Hand-over after the visit to the cell rental firm.

They rent automation cells by the month to packaging and joinery shops, and need an enclosed ball screw linear axis to carry tools across them: 600 a year. Hirers run two shifts and never do maintenance, so today's axes come back full of dust and dry of grease.

**Work.** It carries 50 kg lying level, with its centre up to 100 mm to any side of the table's middle, over a 950 mm stroke at 300 mm/s. Rated thrust is 690 N, before the drag of guides and seals. It returns to a point within 0.02 mm. Dust falls on it all day; it is wiped, never hosed. Their fitters want to grease it with nothing taken off.

**Fit**
- It stands on a beam 120 mm wide, with six pairs of holes for M6 screws from below, 96 across and 180 apart. Nothing may stand out more than 15 mm beyond the beam's sides.
- One upright stands 280 mm before the first pair, the other 120 mm past the last: 1,300 mm between them.
- The beam starts 50 mm before the first pair. Ahead of it, 130 mm is free below the beam's top.
- The tool face is at most 90 mm above the beam. Tool plates have eight M5 screws in two rows 108 apart, 35 and 55 mm each side of the middle, and a 5 mm dowel in the middle of each row.
- One fitter lifts it in: 18 kg at most.
- Their cabinets hold a 220 V drive for a 400 W servo and a 24 V home input. The leads end in M12 plugs.

**Price.** Works cost must stay under €650 with the motor, without drive.

**Our means.** We mill, turn, grind, weld, laser cut, fold and powder coat. Suppliers do castings, extrusions, mouldings, springs, die cutting, plating and anodising, and stockists carry drive parts.

## Design

**What 1,300 mm between uprights leaves**

The length comes first. I need 950 mm of stroke, a few millimetres of overrun, a carriage and two end bearings. Two guide blocks in line set a saddle of 130 mm. With end blocks of 24 and buffers of 10 at each end, the body is 950 + 12 + 130 + 68 = 1,160 mm.

A 400 W servo in the usual 60 mm frame is about 115 long. In line with the screw, with some 50 mm for a coupling, it makes the axis about 1,330 mm: too long. Beside the body it breaks the 15 mm side limit. The free space ahead of the beam is the place for it, so the motor folds under the body and drives through a toothed belt. The belt housing adds 40 mm and the end plate 5, which gives 1,205. The motor ends 115 mm along the body and the beam starts at 130.

The belt is 1:1, with 30 teeth on each pulley, 5 mm pitch and 100 mm centres. The motor's top then lies 39 mm under the body, which leaves room for sockets and leads. The housing reaches 113 mm down, of the 130 allowed.

**Lead, speed and whirling**

The push sizes the drive. Accelerating 53 kg at 3 m/s² takes only 159 N. With a 10 mm lead, the motor's 1.27 N m gives 2π × 1.27 × 0.9 × 0.97 / 0.010 = 697 N. A 20 mm lead would give half of that. A 5 mm lead would need 3,600 rpm for 300 mm/s, above the motor's rated 3,000.

At 10 mm the screw turns at 1,800 rpm. Its longest free length is about 1,050 mm, with the carriage at the tail. With a 16 mm screw, about 13 mm under the ball track, held stiffly at one end, I put the whirling speed near 2,200 rpm. Usually 80% of that is allowed, or 293 mm/s, so 300 is in doubt and 400 is out, though the motor could do it. At that length the screw buckles at about 5 kN, against a peak thrust of 2,070 N.

The thrust end holds a matched pair of 12 × 32 × 10 angular contact bearings, back to back, so the screw has no end play and is held against tilting. The tail bearing floats. Over 30 °C the aluminium body grows 0.37 mm more than the screw (11 × 10⁻⁶ × 1,124 × 30), and a second fixed end would put that into the bearings.

Returning to 0.02 mm needs no play; it does not need a perfect lead. A rolled C7 screw with a play-free nut can therefore do, and the cost target rules out a ground one.

**Carrying a load that sits off the middle**

50 kg at 100 mm is 49 N m. A single 15 mm rail would take that across its own width, as a couple of over 3 kN. Two rails 70 mm apart take it as 350 N a block. With the weight's 123 N and the tipping from peak thrust at the tool face, 49 mm above the screw, the worst block carries about 1.25 kN downwards. If that thrust also acts 100 mm to the side, it adds 2,070 × 100 / (2 × 66) = 1.57 kN sideways, so about 2.8 kN in all. Size 15 blocks are rated near 11 kN.

The base could be milled from 120 × 45 bar, but that bar weighs 17 kg, and most of it would end as chips. I extrude it in 6063-T6 with a 5 mm floor, 9 mm rail seats and T-slots in its sides, then grind the seats and one datum shoulder. The near rail lies against that shoulder. The far rail has 0.4 mm of room and is tightened after the saddle has run along it, so the two can't fight. The mounting threads are blind, 10 mm deep, so no long screw from below reaches a guide block.

The saddle, table and end blocks are milled 6061-T6. Their bores, seats and undercuts suit milling at 600 a year better than a casting that would need the same cuts.

**Keeping the dust out**

Bellows fold to perhaps an eighth of their stroke, 120 mm at each end, and would bring the axis past 1,400 mm. A steel band costs no length. Two extruded side covers leave a slot 47 wide. A 62 mm band of 301 spring steel closes it and lies on magnetic strips. The table straddles the band: its 42 mm neck comes up through the slot, and a bridge carries two side beams while the band passes over the bridge.

Four acetal rollers lift the band 14 mm and lay it down again. At 0.15 mm thick and a bend radius of 50, the stress is 193,000 × 0.15 / 100 = 290 MPa; 0.3 mm would double it. Where the pull bends the band more sharply over the rollers, I estimate up to 435 MPa. Two springs pull the tail end with about 25 N, through a slide with 1.5 mm of travel each way. The slide stands 0.3 mm above the covers' recess, so its clamp can't pinch the band onto a cover that comes out high.

Felt wipers at both ends of the table sweep covers and band. The table's hood is folded from 0.8 mm steel. A moulding would need a tool, and 600 a year is few to spread it over. The belt cover is folded too, from 1.5 mm.

**Between hires**

Three grease nipples sit in the table's far side, open through notches in the hood: one for each pair of guide blocks and one for the ball nut. The grease runs through drilled ways in table and saddle, with O-rings at the joints.

Motor, encoder and home sensor end in three M12 sockets on a steel bracket behind the motor plate. No cable of the axis moves. The sensor's lead lies in the lower side slot and leaves through a notch in the base.

**Order of building**

1. Rails, guide blocks and the sensor's nut bar go onto the base, then the saddle and screw.
2. The end blocks slide on along the datum shoulder. The motor plate and end plate draw them flush before they are bolted and dowelled.
3. The nut's flange is tightened after them, with the carriage close to the thrust bearings, where the screw centres it.
4. The side covers drop onto ribs of the base. Table, lifting rollers, band, clamps and pressing rollers follow, then the hood.
5. The motor sits in slots with 4 mm of adjustment each way. Raised, it lets the belt slide over the flangeless screw pulley; pulled down, it tensions the belt. Later, a new belt means removing only the belt cover and slackening four screws.

**Check against the brief**

- Stroke: met, 950 mm within 962 between buffers.
- Payload and offset: met, about 2.8 kN on the worst block, rated near 11.
- Speed: not shown, at 82% of the estimated whirling speed. It needs a sum with the bought screw's true root diameter, or a thicker screw; to be run on the first unit.
- Thrust: open. 697 N at the nut is 1% over 690, on assumed efficiencies and without the bearings' drag. If that takes more than 7 N, the motor pulley must be smaller. The table gets less by the drag of felts and guides, still to be measured.
- Return within 0.02 mm: to be tested. The screw grows up to 12 × 10⁻⁶ × 1,050 = 0.013 mm per °C, which the controller must correct.
- Length: met, 1,205 mm of 1,300.
- Side overhang: missed once the plugs are in. The axis itself keeps to 13.4 mm, at the home sensor, but the M12 sockets end only 3 mm inside the beam's side, so their plugs stand out past 15 mm. I won't release the axis until the sockets are turned so that the plugs and the bend of their leads stay within the 15 mm and the free space ahead of the beam. The model still has the sockets as they were, not yet turned.
- Depth below the beam's top: met, 113 mm of 130.
- Tool face: met, 80 mm of 90.
- Beam and tool plate holes: met, as given, M6 at 96 × 180 and M5 in rows 108 apart.
- Mass: estimated at about 16 kg of 18, to be weighed.
- Greasing with nothing taken off: met for guides and nut, through the nipples. None reaches the open tail bearing, which must become a sealed 6000-2RS.
- Two shifts without maintenance: not shown. At up to 0.3 m/s × 57,600 s = 17 km a day, the grease's life must be worked out for a month's hire, and a lubricator added if it falls short.
- Supply and plugs: met, with a 220 V, 400 W motor, a 24 V sensor and M12 sockets.
- Dust: to be tested.
- Cost: not costed; due before release, against €650. The rolled screw, the extrusions, one cover profile for both sides, the folded sheet and the bought pulleys serve it.

Some weak spots stay open. Felt and band wear, and the band's fatigue life needs a test. The slot is not tight against liquids. Only the home end has a sensor; the far end relies on a software limit and then the buffers, which I estimate give 3.1 mm in a full-speed crash. There an empty carriage, with peak thrust still on, would press the screw with up to 5.7 kN, above the 5 kN at which it buckles. The drive's torque must therefore be limited to the rated 1.27 N m, which I estimate keeps that push under 4 kN. The mounting threads are in soft aluminium and will wear with many moves, so they must get steel inserts.

design.py (build123d, millimetres) builds the pieces and their assembly, and ends with product, the parts list, where each made piece names the folder of its shop programs. Its other words: bodies: what moves as one, the first standing still; joins: how the copies of a body hold; joints: a tree, each at 0 in the pose drawn; flexible: thin and springy; stops: copies that meet at the end of a range; couples: gears, screws, belts and cables; springs: their two ends; cables: drawn only; order: each copy with the way it comes from, and how far; show: about six seconds of the product at work; stands: false if it is held, hung or bolted down; mounted: what a wall, door or bench holds; bends: pressed aside as the other moves; in_place: wound, tied or threaded where it sits; carries: the load of its use; yearly: how many are made in a year; spec: the ratings, loads, sizes and flows of such a product; drives: what moves each axis; tools: tool points with their payload; unit: two parts of one bought reducer or screw; tolerances: datums, sizes and fits that matter, by piece. Part 1 of 2:

FILE: design.py
"""Enclosed ball screw linear axis: 120 wide, 950 stroke, 400 W servo folded under the body."""

from math import cos, radians, sin, sqrt, tan

from build123d import *


# x runs from the motor plate along the body. Heights are measured from the body's underside.
BED = 113  # the underside, above the belt cover's lowest edge

# Body
BODY_L, BODY_W, BODY_H, BODY_CHAMFER = 1160, 120, 60.5, 2
SIDE = BODY_W / 2
SEAM_Z, DIE_RADIUS = 38.5, 0.4
CLAMP_SLOT = dict(z=9.5, mouth=4.5, lip=2, high=7.5, deep=5.5)  # for DIN 562 M4 nuts or toe clamps
SENSOR_SLOT = dict(z=31.5, mouth=3.4, lip=1.5, high=6.2, deep=5.2)  # for the nut bar, or DIN 562 M3 nuts
BASE_FLUTE, COVER_FLUTE = (15, 24, 1), (50.7, 55.2, 0.8)  # from, to, deep
RECESS_W, RECESS_Z = 70, 60.1
FLOOR_Z, SEAT_Z, SHOULDER_Z, SEAT_Y = 5, 9, 12.5, 27
WALL_Y, LOWER_WALL_Y, BASE_STOCK = 53.2, 52.7, 0.4
SEAT_RELIEF = [(43.5, 10), (43.5, 8.2), (41, 8.2)]  # the grinding wheel runs out here
RIB_Y, RIB_T, RIB_TOP, RIB_TAPER, RIB_PLAY = 56.7, 2, 42, (0.4, 1.5), 0.3  # each side cover drops onto a rib
COVER_L, COVER_WALL, SLOT_W, LIP_Z = BODY_L - 0.2, 2.4, 47, 56.8
PORT_Y, PORT_Z, PORT_BOSS, PORT_MOUTH, PORT_CLEAR = 55, (46, 55), 3.2, 60, 3.8
MAGNET_Y, MAGNET_W, MAGNET_T, MAGNET_GROOVE = 27.8, 5, 1.5, 5.4
MOUNT_HOLES = [(180 * k, s * 48) for k in range(1, 7) for s in (-1, 1)]  # M6
MOUNT_THREAD, MOUNT_DEPTH = 10, 11.5  # blind, so that no mounting screw reaches the guide blocks
LEAD_NOTCH_X, LEAD_NOTCH_L, LEAD_NOTCH_W, LEAD_NOTCH_DEPTH, LEAD_Y = 40, 26, 4.5, 8, -56.75
END_PLATE_T = 5
END_PLATE_H = 60  # just under the band, so that the tail clamp can ride over it

# Guides: HGR15 rails and HGH15CA blocks
RAIL_Y, RAIL_L, RAIL_W, RAIL_H, RAIL_PITCH, RAIL_SCREWS, RAIL_SINK = 35, 1100, 15, 15, 60, 19, 5.3
GUIDE_L, GUIDE_STEEL_L, GUIDE_W, GUIDE_H, GUIDE_GAP, GUIDE_SQUARE, GUIDE_X = 61.4, 39.4, 34, 28, 4.3, 26, 33
GUIDE_THREAD, GUIDE_INLET_X = 5, -23
RAIL_THREAD_ZONE = 0.15  # true position in the base; of the screws' 0.5 of room, it leaves 0.35 for the rail's own pitch
CHANNEL_W = 2 * RAIL_Y + RAIL_W
GUIDE_FLOAT = 0.4  # the near rail and its blocks are the datum; the far ones stand this clear of base and saddle

# Ball screw: SFU1610 with a DIN 69051 form B nut
SCREW_Z, SCREW_D, LEAD = 31, 16, 10
NUT_D, NUT_L, NUT_FLANGE_D, NUT_FLANGE_T, NUT_FLATS, NUT_PCD = 28, 47, 48, 10, 40, 38
NUT_SEAT_D = NUT_D + 0.6  # the nut finds its place on the screw before its flange is tightened
THRUST_BEARING, TAIL_BEARING = (12, 32, 10), (10, 26, 8)  # 7201 B and 6000: bore, outside, width
THRUST_X, TAIL_X, TAIL_SHOULDER_D, DRIVE_END_D = 3, 1147, 12.5, 10
SHOULDER_X = THRUST_X + 2 * THRUST_BEARING[2]
SPACER_D, SPACER_L, SPACER_PLAY, LOCK_NUT_AF, LOCK_NUT_T, LOCK_SCREW_L = 17, 8, 0.05, 19, 8, 4
CIRCLIP_X, CIRCLIP_GROOVE_D, CIRCLIP_T = TAIL_X + TAIL_BEARING[2], 9.6, 1  # DIN 471 10

# End blocks and bearing retainer
BLOCK_T, BLOCK_W, BLOCK_TOP, TONGUE_W = 24, CHANNEL_W, LIP_Z - 0.4, SLOT_W - 1
BLOCK_BOLTS = [(x, s * 36) for x in (6, 18) for s in (-1, 1)]
BLOCK_DOWELS = [(BLOCK_T / 2, s * 38) for s in (-1, 1)]  # reamed through the base into the block, with the block on the datum shoulder
BLOCK_DOWEL_D, BLOCK_DOWEL_L, BLOCK_DOWEL_DRILL, BLOCK_DOWEL_ROOM = 4, 16, 3.8, 9  # ISO 2338 pins
BLOCK_BOLT_Z, THRUST_BOSS_D, THRUST_BOSS_X = 51, 42, SHOULDER_X + 4
BUFFER_Y, BUFFER_Z, BUFFER_D, BUFFER_L, BUFFER_STUD = 30, 46, 16, 10, 10
BLOCK_HOLES = [(s * BUFFER_Y, z) for z in (BUFFER_Z, 2 * SCREW_Z - BUFFER_Z) for s in (-1, 1)]
BASE_END_HOLES = [(s * 47.5, 5.5) for s in (-1, 1)]
PORT_HOLES = [(s * PORT_Y, z) for z in PORT_Z for s in (-1, 1)]
END_THREAD, SHORT_THREAD = 13, 9
ARCH_W, ARCH_DEPTH = 50, 10
RETAINER_D, RETAINER_T, RETAINER_GAP, RETAINER_PCD, RING_SHOULDER_D = 52, 5, 0.5, 42, 27
PILOT_PLAY, LEAD_IN = 0.05, 0.5

# Carriage; x from its middle
HOME_X = 99.5
HOOD_L, HOOD_Z, HOOD_TOP, HOOD_T, WINDOW_PLAY = 174, 63, 79, 0.8, 0.3
HOOD_SCREW_X, HOOD_SCREW_Z = 20, 67
PAD_L, PAD_Y, PAD_TOP, PAD_HOLE_Y, PAD_HOLE_X, PAD_THREAD = 130, 50, 80, 54, (-55, -35, 35, 55), 10
DOWEL_D, DOWEL_DEPTH = 5, 8
TABLE_L, TABLE_W, TABLE_Z, TABLE_TOP = 164, 118, 62.5, HOOD_TOP - HOOD_T
TAPER_L, TAPER_W = 5, 1  # beyond the pads the table is narrower, to clear the cover's bends
BRIDGE_L, BRIDGE_TOP, BAND_WAY, BAY_CORNER, NECK_W = 68, 72, 64, 3.4, 42
SADDLE_L, SADDLE_W, WING_T, DECK_W, COLUMN_Z, SADDLE_TOP, SADDLE_BORE = 130, 104, 10, 87, 13, 55, 19
FOOT_DOWEL_L, FOOT_DOWEL_SINK, DOWEL_PRESS, DOWEL_PLAY = 12, 7, 0.02, 0.03
FOOT_DOWEL_ROOM = FOOT_DOWEL_L - FOOT_DOWEL_SINK + 1
COLUMN_W = 2 * RAIL_Y - GUIDE_W - GUIDE_FLOAT
WING_Z = SEAT_Z + GUIDE_H
TRAVEL = (BLOCK_T + BUFFER_L + SADDLE_L / 2 - HOME_X, BODY_L - BLOCK_T - BUFFER_L - SADDLE_L / 2 - HOME_X)
STROKE, OVERRUN = 950, 6  # the stroke begins where the flag's edge enters the sensor

# Grease ways: a DIN 3405 M6 nipple on the table's far side for each pair of guide blocks, and one for the ball nut
NIPPLE_Z, NIPPLE_AF, NIPPLE_HEAD, NIPPLE_L, NIPPLE_THREAD, NIPPLE_NOTCH = (TABLE_Z + BRIDGE_TOP) / 2, 7, 3, 6, 8, 9
GALLERY_Z, DUCT_D, DUCT_PAST, INLET_D, PLUG_L, PLUG_THREAD = 50.5, 3.3, 1.8, 2, 5, 6.5
NUT_PORT_ANGLE, NUT_PLUG_L = 22.5, 4
O_RING, O_SEAT_D, O_SEAT_H = (3, 1.5), 6.2, 1.15

# Felt seals of the carriage
FELT_T, FELT_PRESS, WIPER_W, WIPER_TOP, TAPE_T, TAPE_H, DUST_STRIP_W, DUST_STRIP_Y = 2, 0.2, 116, 76, 1.5, 12, 5, 40

# Sealing band
BAND_W = 62
BAND_T, BAND_SHORT = 0.15, 1
CLAMP_L, CLAMP_W, CLAMP_T, CLAMP_CORNER, CLAMP_HOLE_Y = 10, 68, 2, 1.5, 20
WAVE_X, WAVE_RISE, WAVE_ANGLE, WAVE_R = 74.5, 14, 25, 50
WAVE_RUN = WAVE_RISE / tan(radians(WAVE_ANGLE))
ROLLER_D, ROLLER_L, ROLLER_BORE, AXLE_D, AXLE_L, AXLE_HOLE = 12, 63.2, 6.25, 6, 117.6, 6.2

# Band tensioner: the tail clamp rides on a slide in the tail block, which two springs push outward with 25 N
SLIDE_L, SLIDE_W, SLIDE_Z, SLIDE_FOOT, SLIDE_TRAVEL, SLIDE_PLAY = 9.5, 52, 50, 4, 1.5, 0.2
SLIDE_ROOM = SLIDE_L + 2 * SLIDE_TRAVEL
SLIDE_RISE, RAMP_L = 0.3, 30  # the slide stands proud of the side covers, so that its clamp can't pinch the band onto them
SLIDE_TOP = RECESS_Z + SLIDE_RISE
SPRING_WIRE, SPRING_D, SPRING_COILS, SPRING_FREE, SPRING_L, SPRING_BORE, SPRING_X = 0.6, 5, 10, 20, 12, 5.4, 8.5
SPRINGS = [(s * 16, 56.3) for s in (-1, 1)]

# Belt housing
HOUSING_L, HOUSING_H, PLATE_T, PLATE_CHAMFER = 40, 182, 10, 1
HOUSING_Z = HOUSING_H / 2 - BED
SHEET_T, SHEET_R, SHEET_GAP, SHEET_RELIEF = 1.5, 0.8, 0.4, 1
PLATE_W = BODY_W - 2 * SHEET_T - 0.6
HOUSING_SCREW_Z = (HOUSING_Z - 50, HOUSING_Z + 50)
PLATE_SINK, TAKE_UP = 4.5, 4
TENSION_W, TENSION_T, TENSION_CORNER, TENSION_BORE, TENSION_PLAY = 64, 4, 7, 30, 0.6

# Servo motor, 60 frame: pilot 50, holes on a 70 circle, shaft 14 x 30
CENTRES = 100
MOTOR_Z = SCREW_Z - CENTRES
MOTOR_W, MOTOR_L, MOTOR_SEAMS, MOTOR_FLUTE, MOTOR_FLUTE_R, MOTOR_CHAMFER = 60, 115, (90, 96), 9, 3.7, 2
MOTOR_FLANGE_T, MOTOR_PILOT_D, MOTOR_PILOT_L, MOTOR_PCD, SHAFT_D, SHAFT_L = 6, 50, 3, 70, 14, 30
TIE_SCREW, TIE_NOTCH = (27, 17), (7, 9, 4.5)  # four heads in notches of the encoder cap, which open into the flutes
MOTOR_SLOT_W = MOTOR_PILOT_D + 0.2
POWER_OUTLET, ENCODER_OUTLET, OUTLET_W, OUTLET_H = (74, -11), (99, 10), 14, 12
MOTOR_EARTH, EARTH_BOSS_D, EARTH_BOSS_H = (22, 2), 10, 4
EARTH_BOSS_Z = MOTOR_W / 2 + EARTH_BOSS_H

# Belt drive: HTD 30-5M pulleys and a 350-5M-12 belt
TEETH, BELT_PITCH, BELT_W, BELT_BACK, BELT_TOOTH_R, BELT_TOOTH_H = 30, 5, 12, 1.7, 1.5, 2.06
PULLEY_X, PULLEY_D, PULLEY_FACE, GAP_R, GAP_DEPTH, TIP_R = -21.5, 46.6, 14, 1.6, 2.16, 0.45
FLANGE_D, FLANGE_T, FLANGE_FLARE, SPIGOT_D = 54, 1, 0.7, 36
PULLEY_L = PULLEY_FACE + 2 * FLANGE_T
KEYS = {DRIVE_END_D: (3, 1.8, 1.4), SHAFT_D: (5, 3, 2.3)}  # DIN 6885: width, depth in the shaft, depth in the hub
KEY_L, SET_SCREW_L = 12, 10

# Home sensor (EE-SX672) and its flag
SENSOR_T, SENSOR_W, SENSOR_H, SENSOR_TOP, FORK_W, FORK_DEPTH = 6.4, 13.4, 22.2, 48, 5, 9
EAR_L, EAR_T, EAR_H, EAR_HOLE_X, SENSOR_PLUG_H = 26, 3, 6.4, 9.5, 5.5
NUT_BAR_L, NUT_BAR_W, NUT_BAR_T = 26, 5.5, 3
FLAG_T, FLAG_R, FLAG_OFFSET = 1, 1, 6.5
FLAG_L, FLAG_STEP_L, FLAG_BLADE_L = 60, 50, 12.5
FLAG_TOP, FLAG_STEP_Z, FLAG_SKIRT_Z, FLAG_BLADE_Z = 71, 61, 51, 40.5
FLAG_RELIEF_Z = FLAG_STEP_Z + FLAG_T + FLAG_R + 0.5  # bend reliefs

# Socket bracket for three IEC 61076-2 M12 sockets
BRACKET_T, BRACKET_R, BRACKET_L, BRACKET_H, BRACKET_FOOT, BRACKET_Y, BRACKET_Z = 4, 4, 75, 28, 28, 46, -20
BRACKET_HOLES = [(27, BRACKET_Z + s * 7) for s in (-1, 1)]
EARTH_HOLE, LUG_D, LUG_T, LUG_L, LUG_BARREL = (2, -26), 8, 0.8, 13, 3.6
LUG_WIRE = (LUG_BARREL + LUG_T) / 2
SENSOR_SOCKET_X, POWER_SOCKET_X, ENCODER_SOCKET_X = SOCKET_X = (23, 43, 63)
SOCKET_D, SOCKET_FLAT, SOCKET_NOSE, SOCKET_MOUTH, SOCKET_TAIL, SOCKET_PLAY = 12, 5.4, 15, 9, 30, 0.15
SOCKET_BODY_D, SOCKET_BODY_L, SOCKET_SLEEVE_D = 14.5, 22, 8.5
SENSOR_LEAD_D, CLIP_Y, CLIP_R, CLIP_W, CLIP_T, CLIP_REACH, CLIP_THREAD = 4, -28, 3.2, 7, 1.5, 9, 5.5
CLIP_HOLE = (SENSOR_SOCKET_X + CLIP_REACH, CLIP_Y)
PANEL_NUT_AF, PANEL_NUT_T, WASHER_T, WASHER_BORE = 15, 3, 0.5, 4.3

# Metric fasteners
PITCH = {3: 0.5, 4: 0.7, 5: 0.8, 6: 1}
CLEAR = {3: 3.4, 4: 4.5, 5: 5.5, 6: 6.6}
COUNTERBORE = {4: 8, 5: 9.5, 6: 10.5}
COUNTERSUNK = {3: (6.72, 1.86), 4: (8.96, 2.48)}  # ISO 10642: head, height
BAND_SCREW_HEAD = (5.6, 1.3)  # DIN 965 TX M3; its socket is drawn as a hexagon
HEX_KEY = {3: 2.5, 4: 3, 5: 4, 6: 5}
SUNK_THREAD = {3: (8, 16), 4: (7, 16)}  # from, to: the cover screws stretch over a free length, and so keep their preload
# Set screws and socket cap screws go in with medium thread locker, which is not listed as a join

UP, DOWN = (Align.CENTER, Align.CENTER, Align.MIN), (Align.CENTER, Align.CENTER, Align.MAX)


def corners(a, b, about=(0, 0)):
    """The four corners of a rectangle that reaches a and b to each side."""
    return [(about[0] + i * a, about[1] + j * b) for i, j in ((-1, -1), (1, -1), (1, 1), (-1, 1))]


def on_circle(pcd, z=0):
    """Four holes at 45 degrees on a pitch circle."""
    return corners(pcd / sqrt(8), pcd / sqrt(8), (0, z))


RAIL_HOLE_X = [(k - (RAIL_SCREWS - 1) / 2) * RAIL_PITCH for k in range(RAIL_SCREWS)]
RAIL_HOLES = [(BODY_L / 2 + s * x, s * RAIL_Y) for s in (1, -1) for x in RAIL_HOLE_X]
FLOOR_BOLTS = BLOCK_BOLTS + [(BODY_L - x, y) for x, y in BLOCK_BOLTS]
FLOOR_DOWELS = BLOCK_DOWELS + [(BODY_L - x, y) for x, y in BLOCK_DOWELS]
GUIDES = corners(GUIDE_X, RAIL_Y)
GUIDE_HOLES = corners(GUIDE_SQUARE / 2, GUIDE_SQUARE / 2)
WING_HOLES = [(x + a, y + b) for x, y in GUIDES for a, b in GUIDE_HOLES]
TABLE_BOLTS = corners(19, 13)
FOOT_DOWELS = corners(29, 13)[1::2]
NUT_INLET = (NUT_PCD / 2 * sin(radians(NUT_PORT_ANGLE)), NUT_PCD / 2 * cos(radians(NUT_PORT_ANGLE)))
NUT_PORT = Plane((NUT_FLANGE_T / 2, 0, 0), x_dir=(1, 0, 0), z_dir=(0, *NUT_INLET)).offset(NUT_FLANGE_D / 2)
NUT_DUCT, NUT_FEED_X = (NUT_INLET[0], SCREW_Z + NUT_INLET[1]), 28
GALLERIES = [(s * (GUIDE_X + GUIDE_INLET_X), GALLERY_Z) for s in (-1, 1)]
GUIDE_FEEDS = corners(GUIDE_X + GUIDE_INLET_X, RAIL_Y)
FOOT_FEEDS = [(x, 0) for x, _ in GALLERIES] + [(NUT_FEED_X, NUT_DUCT[0])]
PAD_HOLES = [(s * x, s * PAD_HOLE_Y) for s in (1, -1) for x in PAD_HOLE_X]
DOWEL_HOLES = [(0, s * PAD_HOLE_Y) for s in (-1, 1)]
CLAMP_THREADS = [(CLAMP_L / 2, s * CLAMP_HOLE_Y) for s in (-1, 1)]
CLAMP_HOLES = corners((BODY_L - CLAMP_L) / 2, CLAMP_HOLE_Y, (BODY_L / 2, 0))


def roller_places():
    """x and z of the two lifting and the two pressing rollers; each touches the middle of a bend in the band."""
    half = radians(WAVE_ANGLE / 2)
    off = (WAVE_R + BAND_T / 2) / cos(half) - WAVE_R + ROLLER_D / 2
    dx, dz, z = off * sin(half), off * cos(half), RECESS_Z + BAND_T / 2
    lifting = [(s * (WAVE_X - WAVE_RUN - dx), z + WAVE_RISE - dz) for s in (-1, 1)]
    return lifting + [(s * (WAVE_X + dx), z + dz) for s in (-1, 1)]


ROLLERS = roller_places()


# Features

def facing_x(x, way):
    """A face at x that looks along way; its own x and y are across the body and up."""
    return Plane((x, 0, 0), x_dir=(0, way, 0), z_dir=(way, 0, 0))


def facing_y(y, way):
    """A face at y that looks along way; its own x and y are along the body and up."""
    return Plane((0, y, 0), x_dir=(-way, 0, 0), z_dir=(0, way, 0))


def level(z):
    return Plane.XY.offset(z)


def underside(z):
    return Plane((0, 0, z), x_dir=(1, 0, 0), z_dir=(0, 0, -1))


def from_below(places):
    return [(x, -y) for x, y in places]


def holes(face, places, d, depth):
    with Locations(face), Locations(*places):
        Cylinder(d / 2, depth, align=DOWN, mode=Mode.SUBTRACT)


def pointed_holes(face, places, d, depth):
    holes(face, places, d, depth)
    with Locations(face.offset(-depth)), Locations(*places):
        Cone(0, d / 2, 0.3 * d, align=DOWN, mode=Mode.SUBTRACT)


def blind_threads(face, places, size, depth):
    holes(face, places, size, depth)
    holes(face, places, size - PITCH[size], depth + 3 * PITCH[size])


def sunk_threads(face, places, size):
    """Blind threads that begin at the bottom of a clearance hole."""
    start, end = SUNK_THREAD[size]
    blind_threads(face, places, size, end)
    pointed_holes(face, places, CLEAR[size], start)


def dowel_holes(face, places, d, depth):
    holes(face, places, d, depth)
    holes(face, places, round(d - 0.2, 1), depth + 1)


def seat(face, place, d, depth):
    """A bore with a lead-in."""
    holes(face, [place], d, depth)
    with Locations(face), Locations(place):
        Cone(d / 2, d / 2 + LEAD_IN, LEAD_IN, align=DOWN, mode=Mode.SUBTRACT)


def slab(length, width, z0, z1, at=(0, 0), mode=Mode.ADD):
    with Locations((*at, z0)):
        Box(length, width, z1 - z0, align=UP, mode=mode)


def t_slot(z, mouth, lip, high, deep):
    lower = [(SIDE, mouth), (SIDE - lip, mouth), (SIDE - lip, high), (SIDE - deep, high)]
    return [(y, z - h / 2) for y, h in lower] + [(y, z + h / 2) for y, h in reversed(lower)]


def flute(z0, z1, deep):
    return [(SIDE, z0), (SIDE - deep, z0 + deep), (SIDE - deep, z1 - deep), (SIDE, z1)]


def seam_rib():
    """The rib on the base's wall, from its outer side inward; its tip is tapered to lead the side cover on."""
    flank = [(RIB_T / 2, SEAM_Z), (RIB_T / 2, RIB_TOP - RIB_TAPER[1]), (RIB_T / 2 - RIB_TAPER[0], RIB_TOP)]
    return [(RIB_Y + s * y, z) for s in (1, -1) for y, z in flank[::s]]


def seam_groove():
    """The groove in the side cover's foot, from its inner side outward."""
    return [(RIB_Y - s * (RIB_T / 2 + RIB_PLAY), z) for s in (1, -1) for z in (SEAM_Z, RIB_TOP + RIB_PLAY)[::s]]


def bent_section(plane, middle, t, r):
    """The section of a sheet of thickness t, bent with inside radius r along its middle line."""
    with BuildSketch(plane) as section:
        with BuildLine(mode=Mode.PRIVATE) as line:
            FilletPolyline(*middle, radius=r + t / 2)
        with BuildLine():
            for edge in line.edges():
                for side in (-t / 2, t / 2):
                    a, b, c = (edge @ u + (edge % u).cross(Vector(0, 0, side)) for u in (0, 0.5, 1))
                    Line(a, c) if edge.geom_type == GeomType.LINE else ThreePointArc(a, b, c)
            for end, before in ((middle[0], middle[1]), (middle[-1], middle[-2])):
                across = (Vector(end) - Vector(before)).normalized().cross(Vector(0, 0, t / 2))
                Line(Vector(end) - across, Vector(end) + across)
        make_face()
    return section.sketch


def tray(length, width, end_deep, side_deep, t):
    """A folded sheet tray that lies open side up."""
    mid, bend = t / 2, t + SHEET_R
    with BuildPart() as folded:
        for plane, across, along, deep in ((Plane.YZ, width, length, side_deep), (Plane.XZ, length, width, end_deep)):
            wall = across / 2 - mid
            section = bent_section(plane, [(-wall, deep), (-wall, mid), (wall, mid), (wall, deep)], t, SHEET_R)
            extrude(section, along / 2 - bend, both=True)
            with BuildSketch(plane), Locations((-wall, deep), (wall, deep)):  # corner seams and reliefs
                Rectangle(t, deep - bend - SHEET_RELIEF, align=(Align.CENTER, Align.MAX))
            extrude(amount=along / 2 - t - SHEET_GAP, both=True)
    return folded.part


# Body

def base_section():
    """The base as extruded, with stock on the underside and on the rail seats."""
    shoulder, seat_z, knee = CHANNEL_W / 2 - BASE_STOCK, SEAT_Z + BASE_STOCK, BASE_FLUTE[0]
    half = [(SIDE, -BASE_STOCK), *t_slot(**CLAMP_SLOT), *flute(*BASE_FLUTE), *t_slot(**SENSOR_SLOT), (SIDE, SEAM_Z),
            *seam_rib(), (WALL_Y, SEAM_Z),
            (WALL_Y, knee + WALL_Y - LOWER_WALL_Y), (LOWER_WALL_Y, knee), (LOWER_WALL_Y, SHOULDER_Z),
            (shoulder, SHOULDER_Z), (shoulder, SEAT_RELIEF[0][1]), *SEAT_RELIEF, (SEAT_RELIEF[-1][0], seat_z),
            (SEAT_Y, seat_z), (SEAT_Y - seat_z + FLOOR_Z, FLOOR_Z)]
    with BuildSketch() as section:
        Polygon(*half, *[(-y, z) for y, z in reversed(half)], align=None)
        fillet(section.vertices(), DIE_RADIUS)
    return section.sketch


def make_base():
    with BuildPart() as base:
        extrude(Plane.YZ * base_section(), BODY_L, dir=(1, 0, 0))
        slab(BODY_L, BODY_W + 2, -1, 0, (BODY_L / 2, 0), Mode.SUBTRACT)
        slab(BODY_L, CHANNEL_W + GUIDE_FLOAT, SEAT_Z, SEAM_Z, (BODY_L / 2, GUIDE_FLOAT / 2), Mode.SUBTRACT)
        holes(level(SEAT_Z), RAIL_HOLES, 4, SEAT_Z)
        holes(level(SEAT_Z), FLOOR_BOLTS, 5, SEAT_Z)
        holes(level(SEAT_Z), FLOOR_DOWELS, BLOCK_DOWEL_D - DOWEL_PRESS, SEAT_Z)
        holes(underside(0), MOUNT_HOLES, 6, MOUNT_THREAD)
        holes(underside(0), MOUNT_HOLES, 6 - PITCH[6], MOUNT_DEPTH)
        blind_threads(underside(0), [(CLIP_HOLE[0], -CLIP_Y)], 3, CLIP_THREAD)
        for end in (facing_x(0, -1), facing_x(BODY_L, 1)):
            blind_threads(end, BASE_END_HOLES, 4, END_THREAD)
        with BuildSketch(), Locations((LEAD_NOTCH_X, LEAD_Y)):
            SlotOverall(LEAD_NOTCH_L, LEAD_NOTCH_W)
        extrude(amount=LEAD_NOTCH_DEPTH, mode=Mode.SUBTRACT)
    return base.part


def side_cover_section():
    ramp, roof, wall = BODY_H - RECESS_Z, BODY_H - COVER_WALL, SIDE - COVER_WALL
    magnet_out, magnet_in, magnet_z = MAGNET_Y + MAGNET_GROOVE / 2, MAGNET_Y - MAGNET_GROOVE / 2, RECESS_Z - MAGNET_T
    lower_boss, upper_boss, mouth = PORT_Z[0] + PORT_BOSS, PORT_Z[1] - PORT_BOSS, PORT_BOSS + DIE_RADIUS
    with BuildSketch() as section:
        Polygon((SIDE, SEAM_Z), *flute(*COVER_FLUTE), (SIDE, BODY_H - BODY_CHAMFER), (SIDE - BODY_CHAMFER, BODY_H),
                (RECESS_W / 2, BODY_H), (RECESS_W / 2 - ramp, RECESS_Z),
                (magnet_out, RECESS_Z), (magnet_out, magnet_z), (magnet_in, magnet_z), (magnet_in, RECESS_Z),
                (SLOT_W / 2, RECESS_Z), (SLOT_W / 2, LIP_Z), (RECESS_W / 2 - roof + LIP_Z, LIP_Z), (RECESS_W / 2, roof),
                (PORT_Y - PORT_BOSS, roof), (PORT_Y - PORT_BOSS, upper_boss), (wall, upper_boss),
                (wall, lower_boss), (WALL_Y, lower_boss), (WALL_Y, SEAM_Z), *seam_groove(), align=None)
        with Locations(*[(PORT_Y, z) for z in PORT_Z]):  # open M3 screw ports
            Circle((3 - PITCH[3]) / 2, mode=Mode.SUBTRACT)
            Polygon((0, 0), *[(-mouth, s * mouth * tan(radians(PORT_MOUTH / 2))) for s in (1, -1)], align=None, mode=Mode.SUBTRACT)
        fillet([v for v in section.vertices() if min(abs(v.Y - z) for z in PORT_Z) > 0.01], DIE_RADIUS)
    return section.sketch


def make_side_cover():
    with BuildPart() as cover:
        extrude(Plane.YZ * side_cover_section(), COVER_L / 2, both=True)
        for way in (-1, 1):
            holes(facing_x(way * COVER_L / 2, way), [(way * PORT_Y, z) for z in PORT_Z], 3, END_THREAD)
    return cover.part


def end_plate_outline():
    with BuildSketch() as outline:
        Rectangle(BODY_W, END_PLATE_H, align=(Align.CENTER, Align.MIN))
        chamfer(outline.vertices().group_by(Axis.Y)[-1], BODY_CHAMFER + END_PLATE_H - BODY_H)
        chamfer(outline.vertices().group_by(Axis.Y)[0], PLATE_CHAMFER)
    return outline.sketch


def make_end_plate():
    with BuildPart() as plate:
        extrude(Plane.YZ * end_plate_outline(), END_PLATE_T)
        for size, places in ((4, BLOCK_HOLES + BASE_END_HOLES), (3, PORT_HOLES)):
            with Locations(facing_x(END_PLATE_T, 1)), Locations(*places):
                CounterSinkHole(CLEAR[size] / 2, COUNTERSUNK[size][0] / 2, counter_sink_angle=90)
    return plate.part


def end_block():
    """What both end blocks share. x runs inward from the body's end; the tongue closes the slot and carries the band."""
    with BuildPart() as block:
        slab(BLOCK_T, BLOCK_W, SEAT_Z, BLOCK_TOP, (BLOCK_T / 2, 0))
        chamfer(block.edges().filter_by(Axis.X).group_by(Axis.Z)[0], PLATE_CHAMFER)
        slab(BLOCK_T, TONGUE_W, BLOCK_TOP, RECESS_Z, (BLOCK_T / 2, 0))
        holes(level(BLOCK_TOP), BLOCK_BOLTS, CLEAR[5], BLOCK_TOP - SEAT_Z)
        holes(level(BLOCK_TOP), BLOCK_BOLTS, COUNTERBORE[5], BLOCK_TOP - BLOCK_BOLT_Z)
        holes(facing_x(0, -1), BLOCK_HOLES, 4, BLOCK_T)
        holes(underside(SEAT_Z), BLOCK_DOWELS, BLOCK_DOWEL_D - DOWEL_PRESS, BLOCK_DOWEL_ROOM)
        pointed_holes(underside(SEAT_Z), BLOCK_DOWELS, BLOCK_DOWEL_DRILL, BLOCK_DOWEL_ROOM + 1)
    return block.part


def make_drive_block():
    with BuildPart() as block:
        add(end_block())
        with Locations(facing_x(BLOCK_T, 1)), Locations((0, SCREW_Z)):
            Cylinder(THRUST_BOSS_D / 2, THRUST_BOSS_X - BLOCK_T, align=UP)
        blind_threads(level(RECESS_Z), CLAMP_THREADS, 3, SHORT_THREAD)
        holes(facing_x(0, -1), [(0, SCREW_Z)], RING_SHOULDER_D, THRUST_BOSS_X)
        seat(facing_x(0, -1), (0, SCREW_Z), THRUST_BEARING[1], SHOULDER_X)  # H7 for two 7201 bearings
        blind_threads(facing_x(0, -1), on_circle(RETAINER_PCD, SCREW_Z), 4, SHORT_THREAD)
    return block.part


def slide_way():
    """The section of the slot that guides the band tensioner's foot."""
    high = SLIDE_FOOT + SLIDE_PLAY
    with BuildSketch() as way, Locations((0, SLIDE_Z + high / 2)):
        SlotCenterToCenter(SLIDE_W + SLIDE_PLAY, high)
    return way.sketch


def make_tail_block():
    with BuildPart() as block:
        add(end_block())
        holes(facing_x(0, -1), SPRINGS, SPRING_BORE, SPRING_X + SPRING_L)
        with BuildSketch(facing_x(BLOCK_T, 1)), Locations((0, SCREW_Z)):  # room for the ball nut's flange
            Circle(ARCH_W / 2)
            Rectangle(ARCH_W, SCREW_Z, align=(Align.CENTER, Align.MAX))
        extrude(amount=-ARCH_DEPTH, mode=Mode.SUBTRACT)
        seat(facing_x(BLOCK_T - ARCH_DEPTH, 1), (0, SCREW_Z), TAIL_BEARING[1], BLOCK_T)  # H7, the 6000 bearing floats
        extrude(Plane.YZ * slide_way(), SLIDE_ROOM, mode=Mode.SUBTRACT)
        slab(SLIDE_ROOM, TONGUE_W + SLIDE_PLAY, SLIDE_Z, RECESS_Z, (SLIDE_ROOM / 2, 0), Mode.SUBTRACT)
    return block.part


def make_band_tensioner():
    """A T-shaped slide, greased on fitting; x runs inward from the body's end, and the end plate keeps it in."""
    middle, back = (SLIDE_ROOM / 2, 0), SLIDE_TRAVEL + SLIDE_L
    with BuildPart() as slide:
        slab(SLIDE_L, SLIDE_W, SLIDE_Z, SLIDE_Z + SLIDE_FOOT, middle)
        slab(SLIDE_L, TONGUE_W, SLIDE_Z, SLIDE_TOP, middle)
        holes(level(SLIDE_TOP), CLAMP_THREADS, 3, SLIDE_TOP - SLIDE_Z)
        holes(facing_x(back, 1), SPRINGS, SPRING_BORE, back - SPRING_X)
    return slide.part


def make_band_spring():
    with BuildPart() as spring:
        Cylinder(SPRING_D / 2, SPRING_L, align=UP)
        Hole(SPRING_D / 2 - SPRING_WIRE)
    return spring.part


def make_retainer():
    """z = 0 presses the outer rings; the flange stands clear of the drive block and pilots the motor plate."""
    spigot = THRUST_X + RETAINER_GAP
    with BuildPart() as retainer:
        Cylinder(THRUST_BEARING[1] / 2 - PILOT_PLAY / 2, spigot, align=UP)
        with Locations((0, 0, spigot)):
            Cylinder(RETAINER_D / 2 - PILOT_PLAY / 2, RETAINER_T, align=UP)
        rims = retainer.edges().filter_by(GeomType.CIRCLE).group_by(Axis.Z)
        chamfer(rims[0] + rims[-1], LEAD_IN)
        Hole(RING_SHOULDER_D / 2)
        holes(level(spigot + RETAINER_T), on_circle(RETAINER_PCD), CLEAR[4], RETAINER_T)
    return retainer.part


def make_spacer():
    with BuildPart() as spacer:
        Cylinder(SPACER_D / 2, SPACER_L, align=UP)
        chamfer(spacer.edges().filter_by(GeomType.CIRCLE), LEAD_IN)
        Hole((THRUST_BEARING[0] + SPACER_PLAY) / 2)
    return spacer.part


# Carriage

def make_saddle():
    """The column's near side lies against the datum blocks."""
    nut_face, top, wing_top = facing_x(SADDLE_L / 2, 1), level(SADDLE_TOP), WING_Z + WING_T
    with BuildPart() as saddle:
        slab(SADDLE_L, COLUMN_W, COLUMN_Z, WING_Z, (0, -GUIDE_FLOAT / 2))
        chamfer(saddle.edges().group_by(Axis.Z)[0], LEAD_IN)
        slab(SADDLE_L, SADDLE_W, WING_Z, wing_top)
        slab(SADDLE_L, DECK_W, wing_top, SADDLE_TOP)
        holes(nut_face, [(0, SCREW_Z)], SADDLE_BORE, SADDLE_L)
        seat(nut_face, (0, SCREW_Z), NUT_SEAT_D, NUT_L + 1)
        blind_threads(nut_face, on_circle(NUT_PCD, SCREW_Z), 5, END_THREAD)
        holes(level(wing_top), WING_HOLES, CLEAR[4], WING_T)
        holes(top, WING_HOLES, COUNTERBORE[4], SADDLE_TOP - wing_top)
        blind_threads(top, TABLE_BOLTS, 6, PAD_THREAD)
        dowel_holes(top, FOOT_DOWELS, DOWEL_D - DOWEL_PRESS, FOOT_DOWEL_SINK)

        # Grease ways: two plugged galleries across to the guide blocks, and a duct along to the nut's flange
        holes(facing_y(DECK_W / 2, 1), GALLERIES, 5 - PITCH[5], DECK_W)
        for way in (-1, 1):
            holes(facing_y(way * DECK_W / 2, way), GALLERIES, 5, PLUG_THREAD)
        holes(underside(WING_Z), GUIDE_FEEDS, DUCT_D, GALLERY_Z - WING_Z)
        holes(nut_face, [NUT_DUCT], DUCT_D, SADDLE_L / 2 - NUT_FEED_X + DUCT_PAST)
        holes(nut_face, [NUT_DUCT], O_SEAT_D, O_SEAT_H)
        holes(top, FOOT_FEEDS[:2], DUCT_D, SADDLE_TOP - GALLERY_Z)
        holes(top, FOOT_FEEDS[2:], DUCT_D, SADDLE_TOP - NUT_DUCT[1])
        holes(top, FOOT_FEEDS, O_SEAT_D, O_SEAT_H)
    return saddle.part


def table_outline():
    y = TABLE_W / 2
    flank = [(PAD_L / 2 - TAPER_L, y), (PAD_L / 2, y - TAPER_W), (TABLE_L / 2, y - TAPER_W)]
    end = [(a, -b) for a, b in flank] + flank[::-1]
    with BuildSketch() as outline:
        Polygon(*end, *[(-a, -b) for a, b in end], align=None)
    return outline.sketch


def make_table():
    """Two beams with the load pads, joined by a bridge that the band passes over."""
    foot, far_side = underside(SADDLE_TOP), facing_y(TABLE_W / 2, 1)
    with BuildPart() as table:
        slab(TABLE_L, TABLE_W, TABLE_Z, TABLE_TOP)
        slab(PAD_L, TABLE_W, TABLE_TOP, PAD_TOP)
        extrude(table_outline(), PAD_TOP, mode=Mode.INTERSECT)
        slab(PAD_L, 2 * PAD_Y, TABLE_TOP, PAD_TOP, mode=Mode.SUBTRACT)
        slab(TABLE_L, BAND_WAY, TABLE_Z, TABLE_TOP, mode=Mode.SUBTRACT)
        slab(BRIDGE_L, BAND_WAY, TABLE_Z, BRIDGE_TOP)
        roots = table.edges().filter_by(Axis.Z).filter_by(lambda e: abs(e.center().X) < BRIDGE_L / 2 + 1)
        fillet(roots, BAY_CORNER)
        slab(BRIDGE_L, NECK_W, SADDLE_TOP, TABLE_Z)
        holes(level(BRIDGE_TOP), TABLE_BOLTS, CLEAR[6], BRIDGE_TOP - SADDLE_TOP)
        holes(level(BRIDGE_TOP), TABLE_BOLTS, COUNTERBORE[6], BRIDGE_TOP - TABLE_Z)
        dowel_holes(foot, from_below(FOOT_DOWELS), DOWEL_D + DOWEL_PLAY, FOOT_DOWEL_ROOM)
        blind_threads(level(PAD_TOP), PAD_HOLES, 5, PAD_THREAD)
        dowel_holes(level(PAD_TOP), DOWEL_HOLES, DOWEL_D, DOWEL_DEPTH)  # H7 for ISO 2338 pins
        for way in (-1, 1):
            side = facing_y(way * TABLE_W / 2, way)
            holes(side, ROLLERS, AXLE_HOLE, (TABLE_W - BAND_WAY) / 2)
            sunk_threads(side, [(-HOOD_SCREW_X, HOOD_SCREW_Z), (HOOD_SCREW_X, HOOD_SCREW_Z)], 3)

        # Grease ways: from each nipple along the bridge, under the band, and down the neck
        for x, y in FOOT_FEEDS:
            holes(far_side, [(-x, NIPPLE_Z)], 6, NIPPLE_THREAD)
            pointed_holes(far_side, [(-x, NIPPLE_Z)], 6 - PITCH[6], TABLE_W / 2 - y + DUCT_PAST)
        holes(foot, from_below(FOOT_FEEDS), DUCT_D, NIPPLE_Z - SADDLE_TOP)
    return table.part


def make_table_cover():
    """A folded tray that lies on its top. The windows for the load pads run through its side bends."""
    deep = HOOD_TOP - HOOD_Z
    with BuildPart() as cover:
        add(tray(HOOD_L, BODY_W, deep, deep, HOOD_T))
        for s in (-1, 1):
            slab(PAD_L + 2 * WINDOW_PLAY, 2 * (SIDE - PAD_Y + WINDOW_PLAY), 0, HOOD_T + SHEET_R, (0, s * SIDE), Mode.SUBTRACT)
        holes(facing_y(-SIDE, -1), [(s * HOOD_SCREW_X, HOOD_TOP - HOOD_SCREW_Z) for s in (-1, 1)], CLEAR[3], BODY_W)
        with BuildSketch(facing_y(-SIDE, -1)), Locations(*[(x, deep) for x, _ in FOOT_FEEDS]):  # notches for the grease nipples
            SlotCenterToCenter(2 * (NIPPLE_Z - HOOD_Z), NIPPLE_NOTCH, rotation=90)
        extrude(amount=-HOOD_T, mode=Mode.SUBTRACT)
    return cover.part


def wiper_outline():
    """The lower edge follows side covers and band, and presses on them."""
    edge, tongue = BODY_H - FELT_PRESS, RECESS_Z + BAND_T - FELT_PRESS
    half = [(BAND_W / 2, tongue), (RECESS_W / 2, edge), (WIPER_W / 2, edge), (WIPER_W / 2, WIPER_TOP)]
    with BuildSketch() as outline:
        Polygon(*half, *[(-y, z) for y, z in reversed(half)], align=None)
    return outline.sketch


def make_wiper():
    with BuildPart() as wiper:
        extrude(wiper_outline(), FELT_T)
    return wiper.part


def make_wiper_tape():
    with BuildPart() as tape:
        slab(WIPER_W, TAPE_H, FELT_T, FELT_T + TAPE_T, (0, WIPER_TOP - TAPE_H / 2))
    return tape.part


def make_dust_strip():
    with BuildPart() as strip:
        Box(TABLE_L, DUST_STRIP_W, FELT_T, align=DOWN)
    return strip.part


def make_roller():
    with BuildPart() as roller:
        Cylinder(ROLLER_D / 2, ROLLER_L)
        chamfer(roller.edges().filter_by(GeomType.CIRCLE), LEAD_IN)
        Hole(ROLLER_BORE / 2)
    return roller.part


def make_roller_axle():
    """A loose fit in the table, kept in by the table cover."""
    with BuildPart() as axle:
        Cylinder(AXLE_D / 2, AXLE_L)
        chamfer(axle.edges().filter_by(GeomType.CIRCLE), LEAD_IN)
    return axle.part


def make_band():
    """x = 0 is the middle of the wave. At the tail the band rises onto the tensioner."""
    # At 20 to 32 N of pull the rollers bend it to 435 MPa at most, and its crest stays 2 under the table cover.
    low, high, crest = BAND_T / 2, BAND_T / 2 + WAVE_RISE, WAVE_X - WAVE_RUN
    tail, raised = BODY_L - HOME_X, low + SLIDE_RISE
    middle = [(-HOME_X, low), (-WAVE_X, low), (-crest, high), (crest, high), (WAVE_X, low),
              (tail - SLIDE_ROOM - RAMP_L, low), (tail - SLIDE_ROOM, raised), (tail - BAND_SHORT, raised)]
    with BuildPart() as band:
        extrude(bent_section(Plane.XZ, middle, BAND_T, WAVE_R), BAND_W / 2, both=True)
        holes(level(BAND_T + SLIDE_RISE), [(x - HOME_X, y) for x, y in CLAMP_HOLES], CLEAR[3], BAND_T + SLIDE_RISE)
    return band.part


def make_band_clamp():
    with BuildPart() as clamp:
        with BuildSketch():
            RectangleRounded(CLAMP_L, CLAMP_W, CLAMP_CORNER)
        extrude(amount=CLAMP_T)
        with Locations(level(CLAMP_T)), GridLocations(0, 2 * CLAMP_HOLE_Y, 1, 2):
            CounterSinkHole(CLEAR[3] / 2, BAND_SCREW_HEAD[0] / 2, counter_sink_angle=90)
    return clamp.part


def make_flag():
    """y = 0 lies on the table cover."""
    back, blade, step = -FLAG_T / 2, -FLAG_T / 2 - FLAG_OFFSET, FLAG_STEP_Z + FLAG_T / 2
    middle = [(back, FLAG_TOP), (back, step), (blade, step), (blade, FLAG_SKIRT_Z)]
    ear = (FLAG_L - FLAG_STEP_L) / 2 - SHEET_RELIEF
    with BuildPart() as flag:
        extrude(bent_section(Plane.YZ, middle, FLAG_T, FLAG_R), FLAG_STEP_L / 2, both=True)
        slab(FLAG_L, FLAG_T, FLAG_RELIEF_Z, FLAG_TOP, (0, back))
        for s in (-1, 1):
            slab(ear, FLAG_T, FLAG_STEP_Z, FLAG_RELIEF_Z, (s * (FLAG_L - ear) / 2, back))
        slab(FLAG_BLADE_L, FLAG_T, FLAG_BLADE_Z, FLAG_SKIRT_Z, (0, blade))
        holes(facing_y(-FLAG_T, -1), [(-HOOD_SCREW_X, HOOD_SCREW_Z), (HOOD_SCREW_X, HOOD_SCREW_Z)], CLEAR[3], FLAG_T)
    return flag.part


def make_nut_bar():
    with BuildPart() as bar:
        slab(NUT_BAR_L, NUT_BAR_W, 0, NUT_BAR_T)
        holes(level(NUT_BAR_T), [(-EAR_HOLE_X, 0), (EAR_HOLE_X, 0)], 3, NUT_BAR_T)
    return bar.part


# Belt drive

def make_motor_plate():
    """x = 0 lies on the body's end and on the motor's flange."""
    front = facing_x(-PLATE_T, -1)
    with BuildPart() as plate:
        with BuildSketch(front) as outline:
            with Locations((0, HOUSING_Z)):
                Rectangle(PLATE_W, HOUSING_H)
            chamfer(outline.vertices(), PLATE_CHAMFER)
            with Locations((0, MOTOR_Z)):  # the motor's pilot slides here
                SlotCenterToCenter(2 * TAKE_UP, MOTOR_SLOT_W, rotation=90, mode=Mode.SUBTRACT)
            with Locations(*on_circle(MOTOR_PCD, MOTOR_Z)):
                SlotCenterToCenter(2 * TAKE_UP, CLEAR[4], rotation=90, mode=Mode.SUBTRACT)
        extrude(amount=-PLATE_T)
        with BuildSketch(front), Locations((0, MOTOR_Z)):
            RectangleRounded(TENSION_W + TENSION_PLAY, TENSION_W + TENSION_PLAY + 2 * TAKE_UP, TENSION_CORNER)
        extrude(amount=-TENSION_T, mode=Mode.SUBTRACT)
        seat(facing_x(0, 1), (0, SCREW_Z), RETAINER_D, PLATE_T)
        holes(front, BLOCK_HOLES + BASE_END_HOLES, CLEAR[4], PLATE_T)
        holes(front, BLOCK_HOLES + BASE_END_HOLES, COUNTERBORE[4], PLATE_SINK)
        holes(front, PORT_HOLES, PORT_CLEAR, PLATE_T)
        holes(facing_x(0, 1), [*BRACKET_HOLES, EARTH_HOLE], 4, PLATE_T)
        for way in (-1, 1):
            sunk_threads(facing_y(way * PLATE_W / 2, way), [(way * PLATE_T / 2, z) for z in HOUSING_SCREW_Z], 4)
    return plate.part


def tension_plate_outline():
    with BuildSketch() as outline:
        RectangleRounded(TENSION_W, TENSION_W, TENSION_CORNER)
        Circle(TENSION_BORE / 2, mode=Mode.SUBTRACT)
    return outline.sketch


def make_tension_plate():
    with BuildPart() as plate:
        extrude(tension_plate_outline(), TENSION_T)
        holes(level(TENSION_T), on_circle(MOTOR_PCD), 4, TENSION_T)
    return plate.part


def make_belt_cover():
    """A folded tray that lies on its front: x is its height and z its depth. The sides reach over the motor plate."""
    with BuildPart() as cover:
        add(tray(HOUSING_H, BODY_W, HOUSING_L - PLATE_T - SHEET_GAP, HOUSING_L, SHEET_T))
        places = [(z - HOUSING_Z, HOUSING_L - PLATE_T / 2) for z in HOUSING_SCREW_Z]
        holes(facing_y(-SIDE, -1), places, CLEAR[4], BODY_W)
    return cover.part


def socket_outline(play=0):
    """The M12 barrel with the flat that clocks it."""
    with BuildSketch() as outline:
        Circle(SOCKET_D / 2 + play)
        with Locations((0, SOCKET_FLAT + play)):
            Rectangle(SOCKET_D, SOCKET_D, align=(Align.CENTER, Align.MIN), mode=Mode.SUBTRACT)
    return outline.sketch


def make_socket_bracket():
    """The origin is the middle of the outside corner; the foot lies on x = 0."""
    mid = BRACKET_T / 2
    section = bent_section(Plane.XY, [(mid, -BRACKET_FOOT), (mid, -mid), (BRACKET_L, -mid)], BRACKET_T, BRACKET_R)
    cutout = socket_outline(SOCKET_PLAY)
    with BuildPart() as bracket:
        extrude(section, BRACKET_H / 2, both=True)
        holes(facing_x(BRACKET_T, 1), [(y - BRACKET_Y, z - BRACKET_Z) for y, z in BRACKET_HOLES], CLEAR[4], BRACKET_T)
        with BuildSketch(Plane.XZ), Locations(*[(x, 0) for x in SOCKET_X]):
            add(cutout)
        extrude(amount=BRACKET_T, mode=Mode.SUBTRACT)
    return bracket.part


# Bought units

def rail_section(play=0):
    w, h = RAIL_W / 2 + play, RAIL_H + play
    half = [(w, 0), (w, 5), (w - 2, 7), (w - 2, 9), (w, 11), (w, h - 1.5), (w - 1.5, h)]
    with BuildSketch(Plane.YZ) as section:
        Polygon(*half, *[(-y, z) for y, z in reversed(half)], align=None)
    return section.sketch


def make_rail():
    places = [(x, 0) for x in RAIL_HOLE_X]
    with BuildPart() as rail:
        extrude(rail_section(), RAIL_L / 2, both=True)
        chamfer(rail.edges().filter_by(Axis.X).group_by(Axis.Z)[0], LEAD_IN)
        holes(level(RAIL_H), places, CLEAR[4], RAIL_H)
        holes(level(RAIL_H), places, 7.5, RAIL_SINK)
    return rail.part


def make_guide_block():
    """z = 0 is the rail's underside; the top grease inlet of one return cap is opened, and the end ports stay plugged."""
    with BuildPart() as block:
        slab(GUIDE_L, GUIDE_W - 1, GUIDE_GAP, GUIDE_H - 0.6)  # return caps and wipers
        chamfer(block.edges().filter_by(Axis.X), 1.5)
        slab(GUIDE_STEEL_L, GUIDE_W, GUIDE_GAP, GUIDE_H)
        holes(level(GUIDE_H), [(GUIDE_INLET_X, 0)], O_SEAT_D, O_SEAT_H)
        holes(level(GUIDE_H), [(GUIDE_INLET_X, 0)], INLET_D, GUIDE_H - RAIL_H)
        extrude(rail_section(0.05), GUIDE_L / 2, both=True, mode=Mode.SUBTRACT)
        holes(level(GUIDE_H), GUIDE_HOLES, 4, GUIDE_THREAD)
    return block.part


def key_outline(d, z):
    with BuildSketch(level(z)) as outline, Locations((PULLEY_X, 0)):
        SlotOverall(KEY_L, KEYS[d][0])
    return outline.sketch


def make_key(d):
    with BuildPart() as key:
        extrude(key_outline(d, d / 2 - KEYS[d][1]), KEYS[d][0])
    return key.part


def keyed_shaft(start, steps):
    """A shaft along x from start through steps (diameter, end), with a key seat in the first."""
    first = steps[0][0]
    with BuildPart() as shaft:
        for d, end in steps:
            with Locations(facing_x(start, 1)):
                Cylinder(d / 2, end - start, align=UP)
            start = end
        rims = shaft.edges().filter_by(GeomType.CIRCLE).sort_by(Axis.X)
        chamfer([rims[0], rims[-1]], LEAD_IN)
        add(make_key(first), mode=Mode.SUBTRACT)
    return shaft.part


def make_ball_screw():
    # Bought with finished ends; the ball track is left plain
    journal, tail = THRUST_BEARING[0], TAIL_BEARING[0]
    return keyed_shaft(PULLEY_X - PULLEY_L / 2, [
        (DRIVE_END_D, PULLEY_X + PULLEY_L / 2), (journal, SHOULDER_X), (SCREW_D, TAIL_X - 1), (TAIL_SHOULDER_D, TAIL_X),
        (tail, CIRCLIP_X), (CIRCLIP_GROOVE_D, CIRCLIP_X + CIRCLIP_T + 0.1), (tail, CIRCLIP_X + 3.5)])


def make_ball_nut():
    """x = 0 is the face of the flange that lies on the saddle. An inlet in that face meets the M6 grease port, which is plugged."""
    with BuildPart() as nut:
        with BuildSketch(Plane.YZ):
            Circle(NUT_FLANGE_D / 2)
            Rectangle(NUT_FLATS, NUT_FLANGE_D + 1, mode=Mode.INTERSECT)
            with Locations(*on_circle(NUT_PCD), (0, -NUT_PCD / 2), (0, NUT_PCD / 2)):
                Circle(CLEAR[5] / 2, mode=Mode.SUBTRACT)
        extrude(amount=NUT_FLANGE_T)
        with Locations(facing_x(0, -1)):
            Cylinder(NUT_D / 2 - 0.01, NUT_L, align=UP)
        chamfer(nut.edges().sort_by(Axis.X)[0], LEAD_IN)
        holes(facing_x(NUT_FLANGE_T, 1), [(0, 0)], SCREW_D + 0.1, NUT_FLANGE_T + NUT_L)
        holes(NUT_PORT, [(0, 0)], 6, NUT_PLUG_L)
        holes(NUT_PORT, [(0, 0)], DUCT_D, NUT_FLANGE_D / 2)
        holes(facing_x(NUT_FLANGE_T / 2, 1), [NUT_INLET], INLET_D, NUT_FLANGE_T / 2)
    return nut.part

def make_inner_ring(bore, outside, width):
    with BuildPart() as ring:
        Cylinder(bore / 2 + 0.16 * (outside - bore), width, align=UP)
        Hole(bore / 2)
    return ring.part


def make_outer_ring(bore, outside, width):
    with BuildPart() as ring:
        Cylinder(outside / 2, width, align=UP)
        chamfer(ring.edges().filter_by(GeomType.CIRCLE), 0.3)
        Hole(bore / 2 + 0.175 * (outside - bore))
    return ring.part


def make_lock_nut():
    with BuildPart() as nut:
        Box(LOCK_NUT_AF, LOCK_NUT_AF, LOCK_NUT_T, align=UP)
        Cylinder(0.6 * LOCK_NUT_AF, LOCK_NUT_T, align=UP, mode=Mode.INTERSECT)
        Hole(THRUST_BEARING[0] / 2)
        holes(facing_y(LOCK_NUT_AF / 2, 1), [(0, LOCK_NUT_T / 2)], 3, LOCK_NUT_AF / 2)
    return nut.part


def make_circlip():
    with BuildPart() as clip:
        with BuildSketch():
            Circle(CIRCLIP_GROOVE_D / 2 + 1.8)
            with Locations((6.2, 0)):
                RectangleRounded(3.6, 7, 1.2)
                Rectangle(6, 1, mode=Mode.SUBTRACT)
                with GridLocations(0, 4, 1, 2):
                    Circle(0.75, mode=Mode.SUBTRACT)
            Circle(CIRCLIP_GROOVE_D / 2, mode=Mode.SUBTRACT)
        extrude(amount=CIRCLIP_T)
    return clip.part


def make_buffer():
    with BuildPart() as buffer:
        Cylinder(BUFFER_D / 2, BUFFER_L, align=UP)
        fillet(buffer.edges().sort_by(Axis.Z)[-1], 1)
        Cylinder(2, BUFFER_STUD, align=DOWN)
    return buffer.part


def make_magnet_strip():
    with BuildPart() as strip:
        Box(BODY_L - 1, MAGNET_W, MAGNET_T, align=DOWN)
    return strip.part


def motor_section(x, inset=0):
    """The motor's square with a flute for the screw in each corner."""
    half = MOTOR_W / 2 - inset
    with BuildSketch(facing_x(x, 1)) as section:
        Rectangle(2 * half, 2 * half)
        with GridLocations(MOTOR_W, MOTOR_W, 2, 2):
            RectangleRounded(2 * (MOTOR_FLUTE + inset), 2 * (MOTOR_FLUTE + inset), MOTOR_FLUTE_R + inset, mode=Mode.SUBTRACT)
        chamfer([v for v in section.vertices() if max(abs(v.X), abs(v.Y)) > half - 0.01], MOTOR_CHAMFER)
    return section.sketch


def make_motor_case():
    """Flange, stator, rear shield and encoder cap; x = 0 is the mounting face."""
    shield, cap = MOTOR_SEAMS
    with BuildPart() as case:
        with BuildSketch(Plane.YZ) as flange:
            Rectangle(MOTOR_W, MOTOR_W)
            chamfer(flange.vertices(), MOTOR_CHAMFER)
        extrude(amount=MOTOR_FLANGE_T)
        holes(facing_x(MOTOR_FLANGE_T, 1), on_circle(MOTOR_PCD), CLEAR[4], MOTOR_FLANGE_T)
        extrude(motor_section(0, 0.5), MOTOR_L)
        for start, end in ((MOTOR_FLANGE_T, shield - 0.3), (shield, cap - 0.8), (cap, MOTOR_L)):
            extrude(motor_section(start), end - start)
        with Locations(facing_x(cap, 1)), PolarLocations(0, 4), Locations(TIE_SCREW):
            Box(*TIE_NOTCH, align=UP, mode=Mode.SUBTRACT)
            Cylinder(2, 3, align=UP)
        with Locations(facing_x(0, -1)):
            Cylinder(MOTOR_PILOT_D / 2, MOTOR_PILOT_L, align=UP)
        chamfer(case.edges().sort_by(Axis.X)[0], LEAD_IN)
        holes(facing_x(-MOTOR_PILOT_L, -1), [(0, 0)], SHAFT_D + 0.1, MOTOR_PILOT_L + cap + 0.1)
        for x, y in (POWER_OUTLET, ENCODER_OUTLET):
            slab(OUTLET_W, OUTLET_W, MOTOR_W / 2, MOTOR_W / 2 + OUTLET_H, (x + OUTLET_W / 2, y))
        with Locations((*MOTOR_EARTH, MOTOR_W / 2)):
            Cylinder(EARTH_BOSS_D / 2, EARTH_BOSS_H, align=UP)
        holes(level(EARTH_BOSS_Z), [MOTOR_EARTH], 4, SHORT_THREAD)
    return case.part


def make_motor_shaft():
    return keyed_shaft(-SHAFT_L, [(SHAFT_D, MOTOR_SEAMS[1])])


def pulley(bore):
    """An HTD 5M pulley with a DIN 6885 keyway and an M4 set screw."""
    key_w, _, key_depth = KEYS[bore]
    with BuildPart() as wheel:
        with BuildSketch() as teeth:
            Circle(PULLEY_D / 2)
            with PolarLocations(PULLEY_D / 2 - GAP_DEPTH + GAP_R, TEETH, start_angle=180 / TEETH):
                Circle(GAP_R, mode=Mode.SUBTRACT)
            fillet([v for v in teeth.vertices() if abs(v.Y) > TIP_R], TIP_R)
        extrude(amount=PULLEY_FACE / 2, both=True)
        Cylinder(SPIGOT_D / 2, PULLEY_L)
        for end in (level(PULLEY_L / 2), underside(-PULLEY_L / 2)):
            seat(end, (0, 0), bore, PULLEY_L / 2)
        Box(bore / 2 + key_depth, key_w, PULLEY_L, align=(Align.MIN, Align.CENTER, Align.CENTER), mode=Mode.SUBTRACT)
        holes(facing_y(PULLEY_D / 2, 1), [(0, 0)], 4, PULLEY_D / 2)
    return wheel.part


def make_screw_pulley():
    """It has no flanges, so that the belt slides on and off."""
    return pulley(DRIVE_END_D)


def make_motor_pulley():
    """Two flared flanges guide the belt."""
    inside = [(SPIGOT_D / 2, PULLEY_FACE / 2), (PULLEY_D / 2 + TIP_R, PULLEY_FACE / 2), (FLANGE_D / 2, PULLEY_FACE / 2 + FLANGE_FLARE)]
    with BuildPart() as wheel:
        add(pulley(SHAFT_D))
        with BuildSketch(Plane.XZ):
            Polygon(*inside, *[(r, z + FLANGE_T) for r, z in reversed(inside)], align=None)
            mirror(about=Plane.XZ)
        revolve(axis=Axis.Z)
    return wheel.part


def make_belt():
    """The origin lies midway between the pulleys, which stand on the x axis."""
    land = PULLEY_D / 2 + 0.02
    straight = [Pos(BELT_PITCH * (k + 0.5) - CENTRES / 2, 0) for k in range(CENTRES // BELT_PITCH)]
    wrapped = [Pos(-CENTRES / 2, 0) * Rot(0, 0, (k + 0.5) * 360 / TEETH) for k in range(TEETH // 2)]
    with BuildPart() as belt:
        with BuildSketch():
            SlotCenterToCenter(CENTRES, 2 * (land + BELT_BACK))
            SlotCenterToCenter(CENTRES, 2 * land, mode=Mode.SUBTRACT)
            with PolarLocations(0, 2), Locations(*straight, *wrapped), Locations((0, land - BELT_TOOTH_H + BELT_TOOTH_R)):
                Circle(BELT_TOOTH_R)
        extrude(amount=BELT_W / 2, both=True)
    return belt.part


def make_sensor():
    """y = 0 lies on the base's side."""
    middle, foot = (0, -SENSOR_W / 2), SENSOR_TOP - SENSOR_H
    with BuildPart() as sensor:
        slab(SENSOR_T, SENSOR_W, foot, SENSOR_TOP, middle)
        chamfer(sensor.edges().filter_by(Axis.X).group_by(Axis.Z)[-1], 0.8)
        slab(SENSOR_T, FORK_W, SENSOR_TOP - FORK_DEPTH, SENSOR_TOP, middle, Mode.SUBTRACT)
        slab(EAR_T, SENSOR_W - 1, foot - SENSOR_PLUG_H, foot, middle)
        with BuildSketch(Plane.XZ) as ears, Locations((0, SENSOR_SLOT["z"])):
            Rectangle(EAR_L, EAR_H)
            chamfer(ears.vertices(), 1)
            with GridLocations(2 * EAR_HOLE_X, 0, 2, 1):
                Circle(1.6, mode=Mode.SUBTRACT)
        extrude(amount=EAR_T)
    return sensor.part
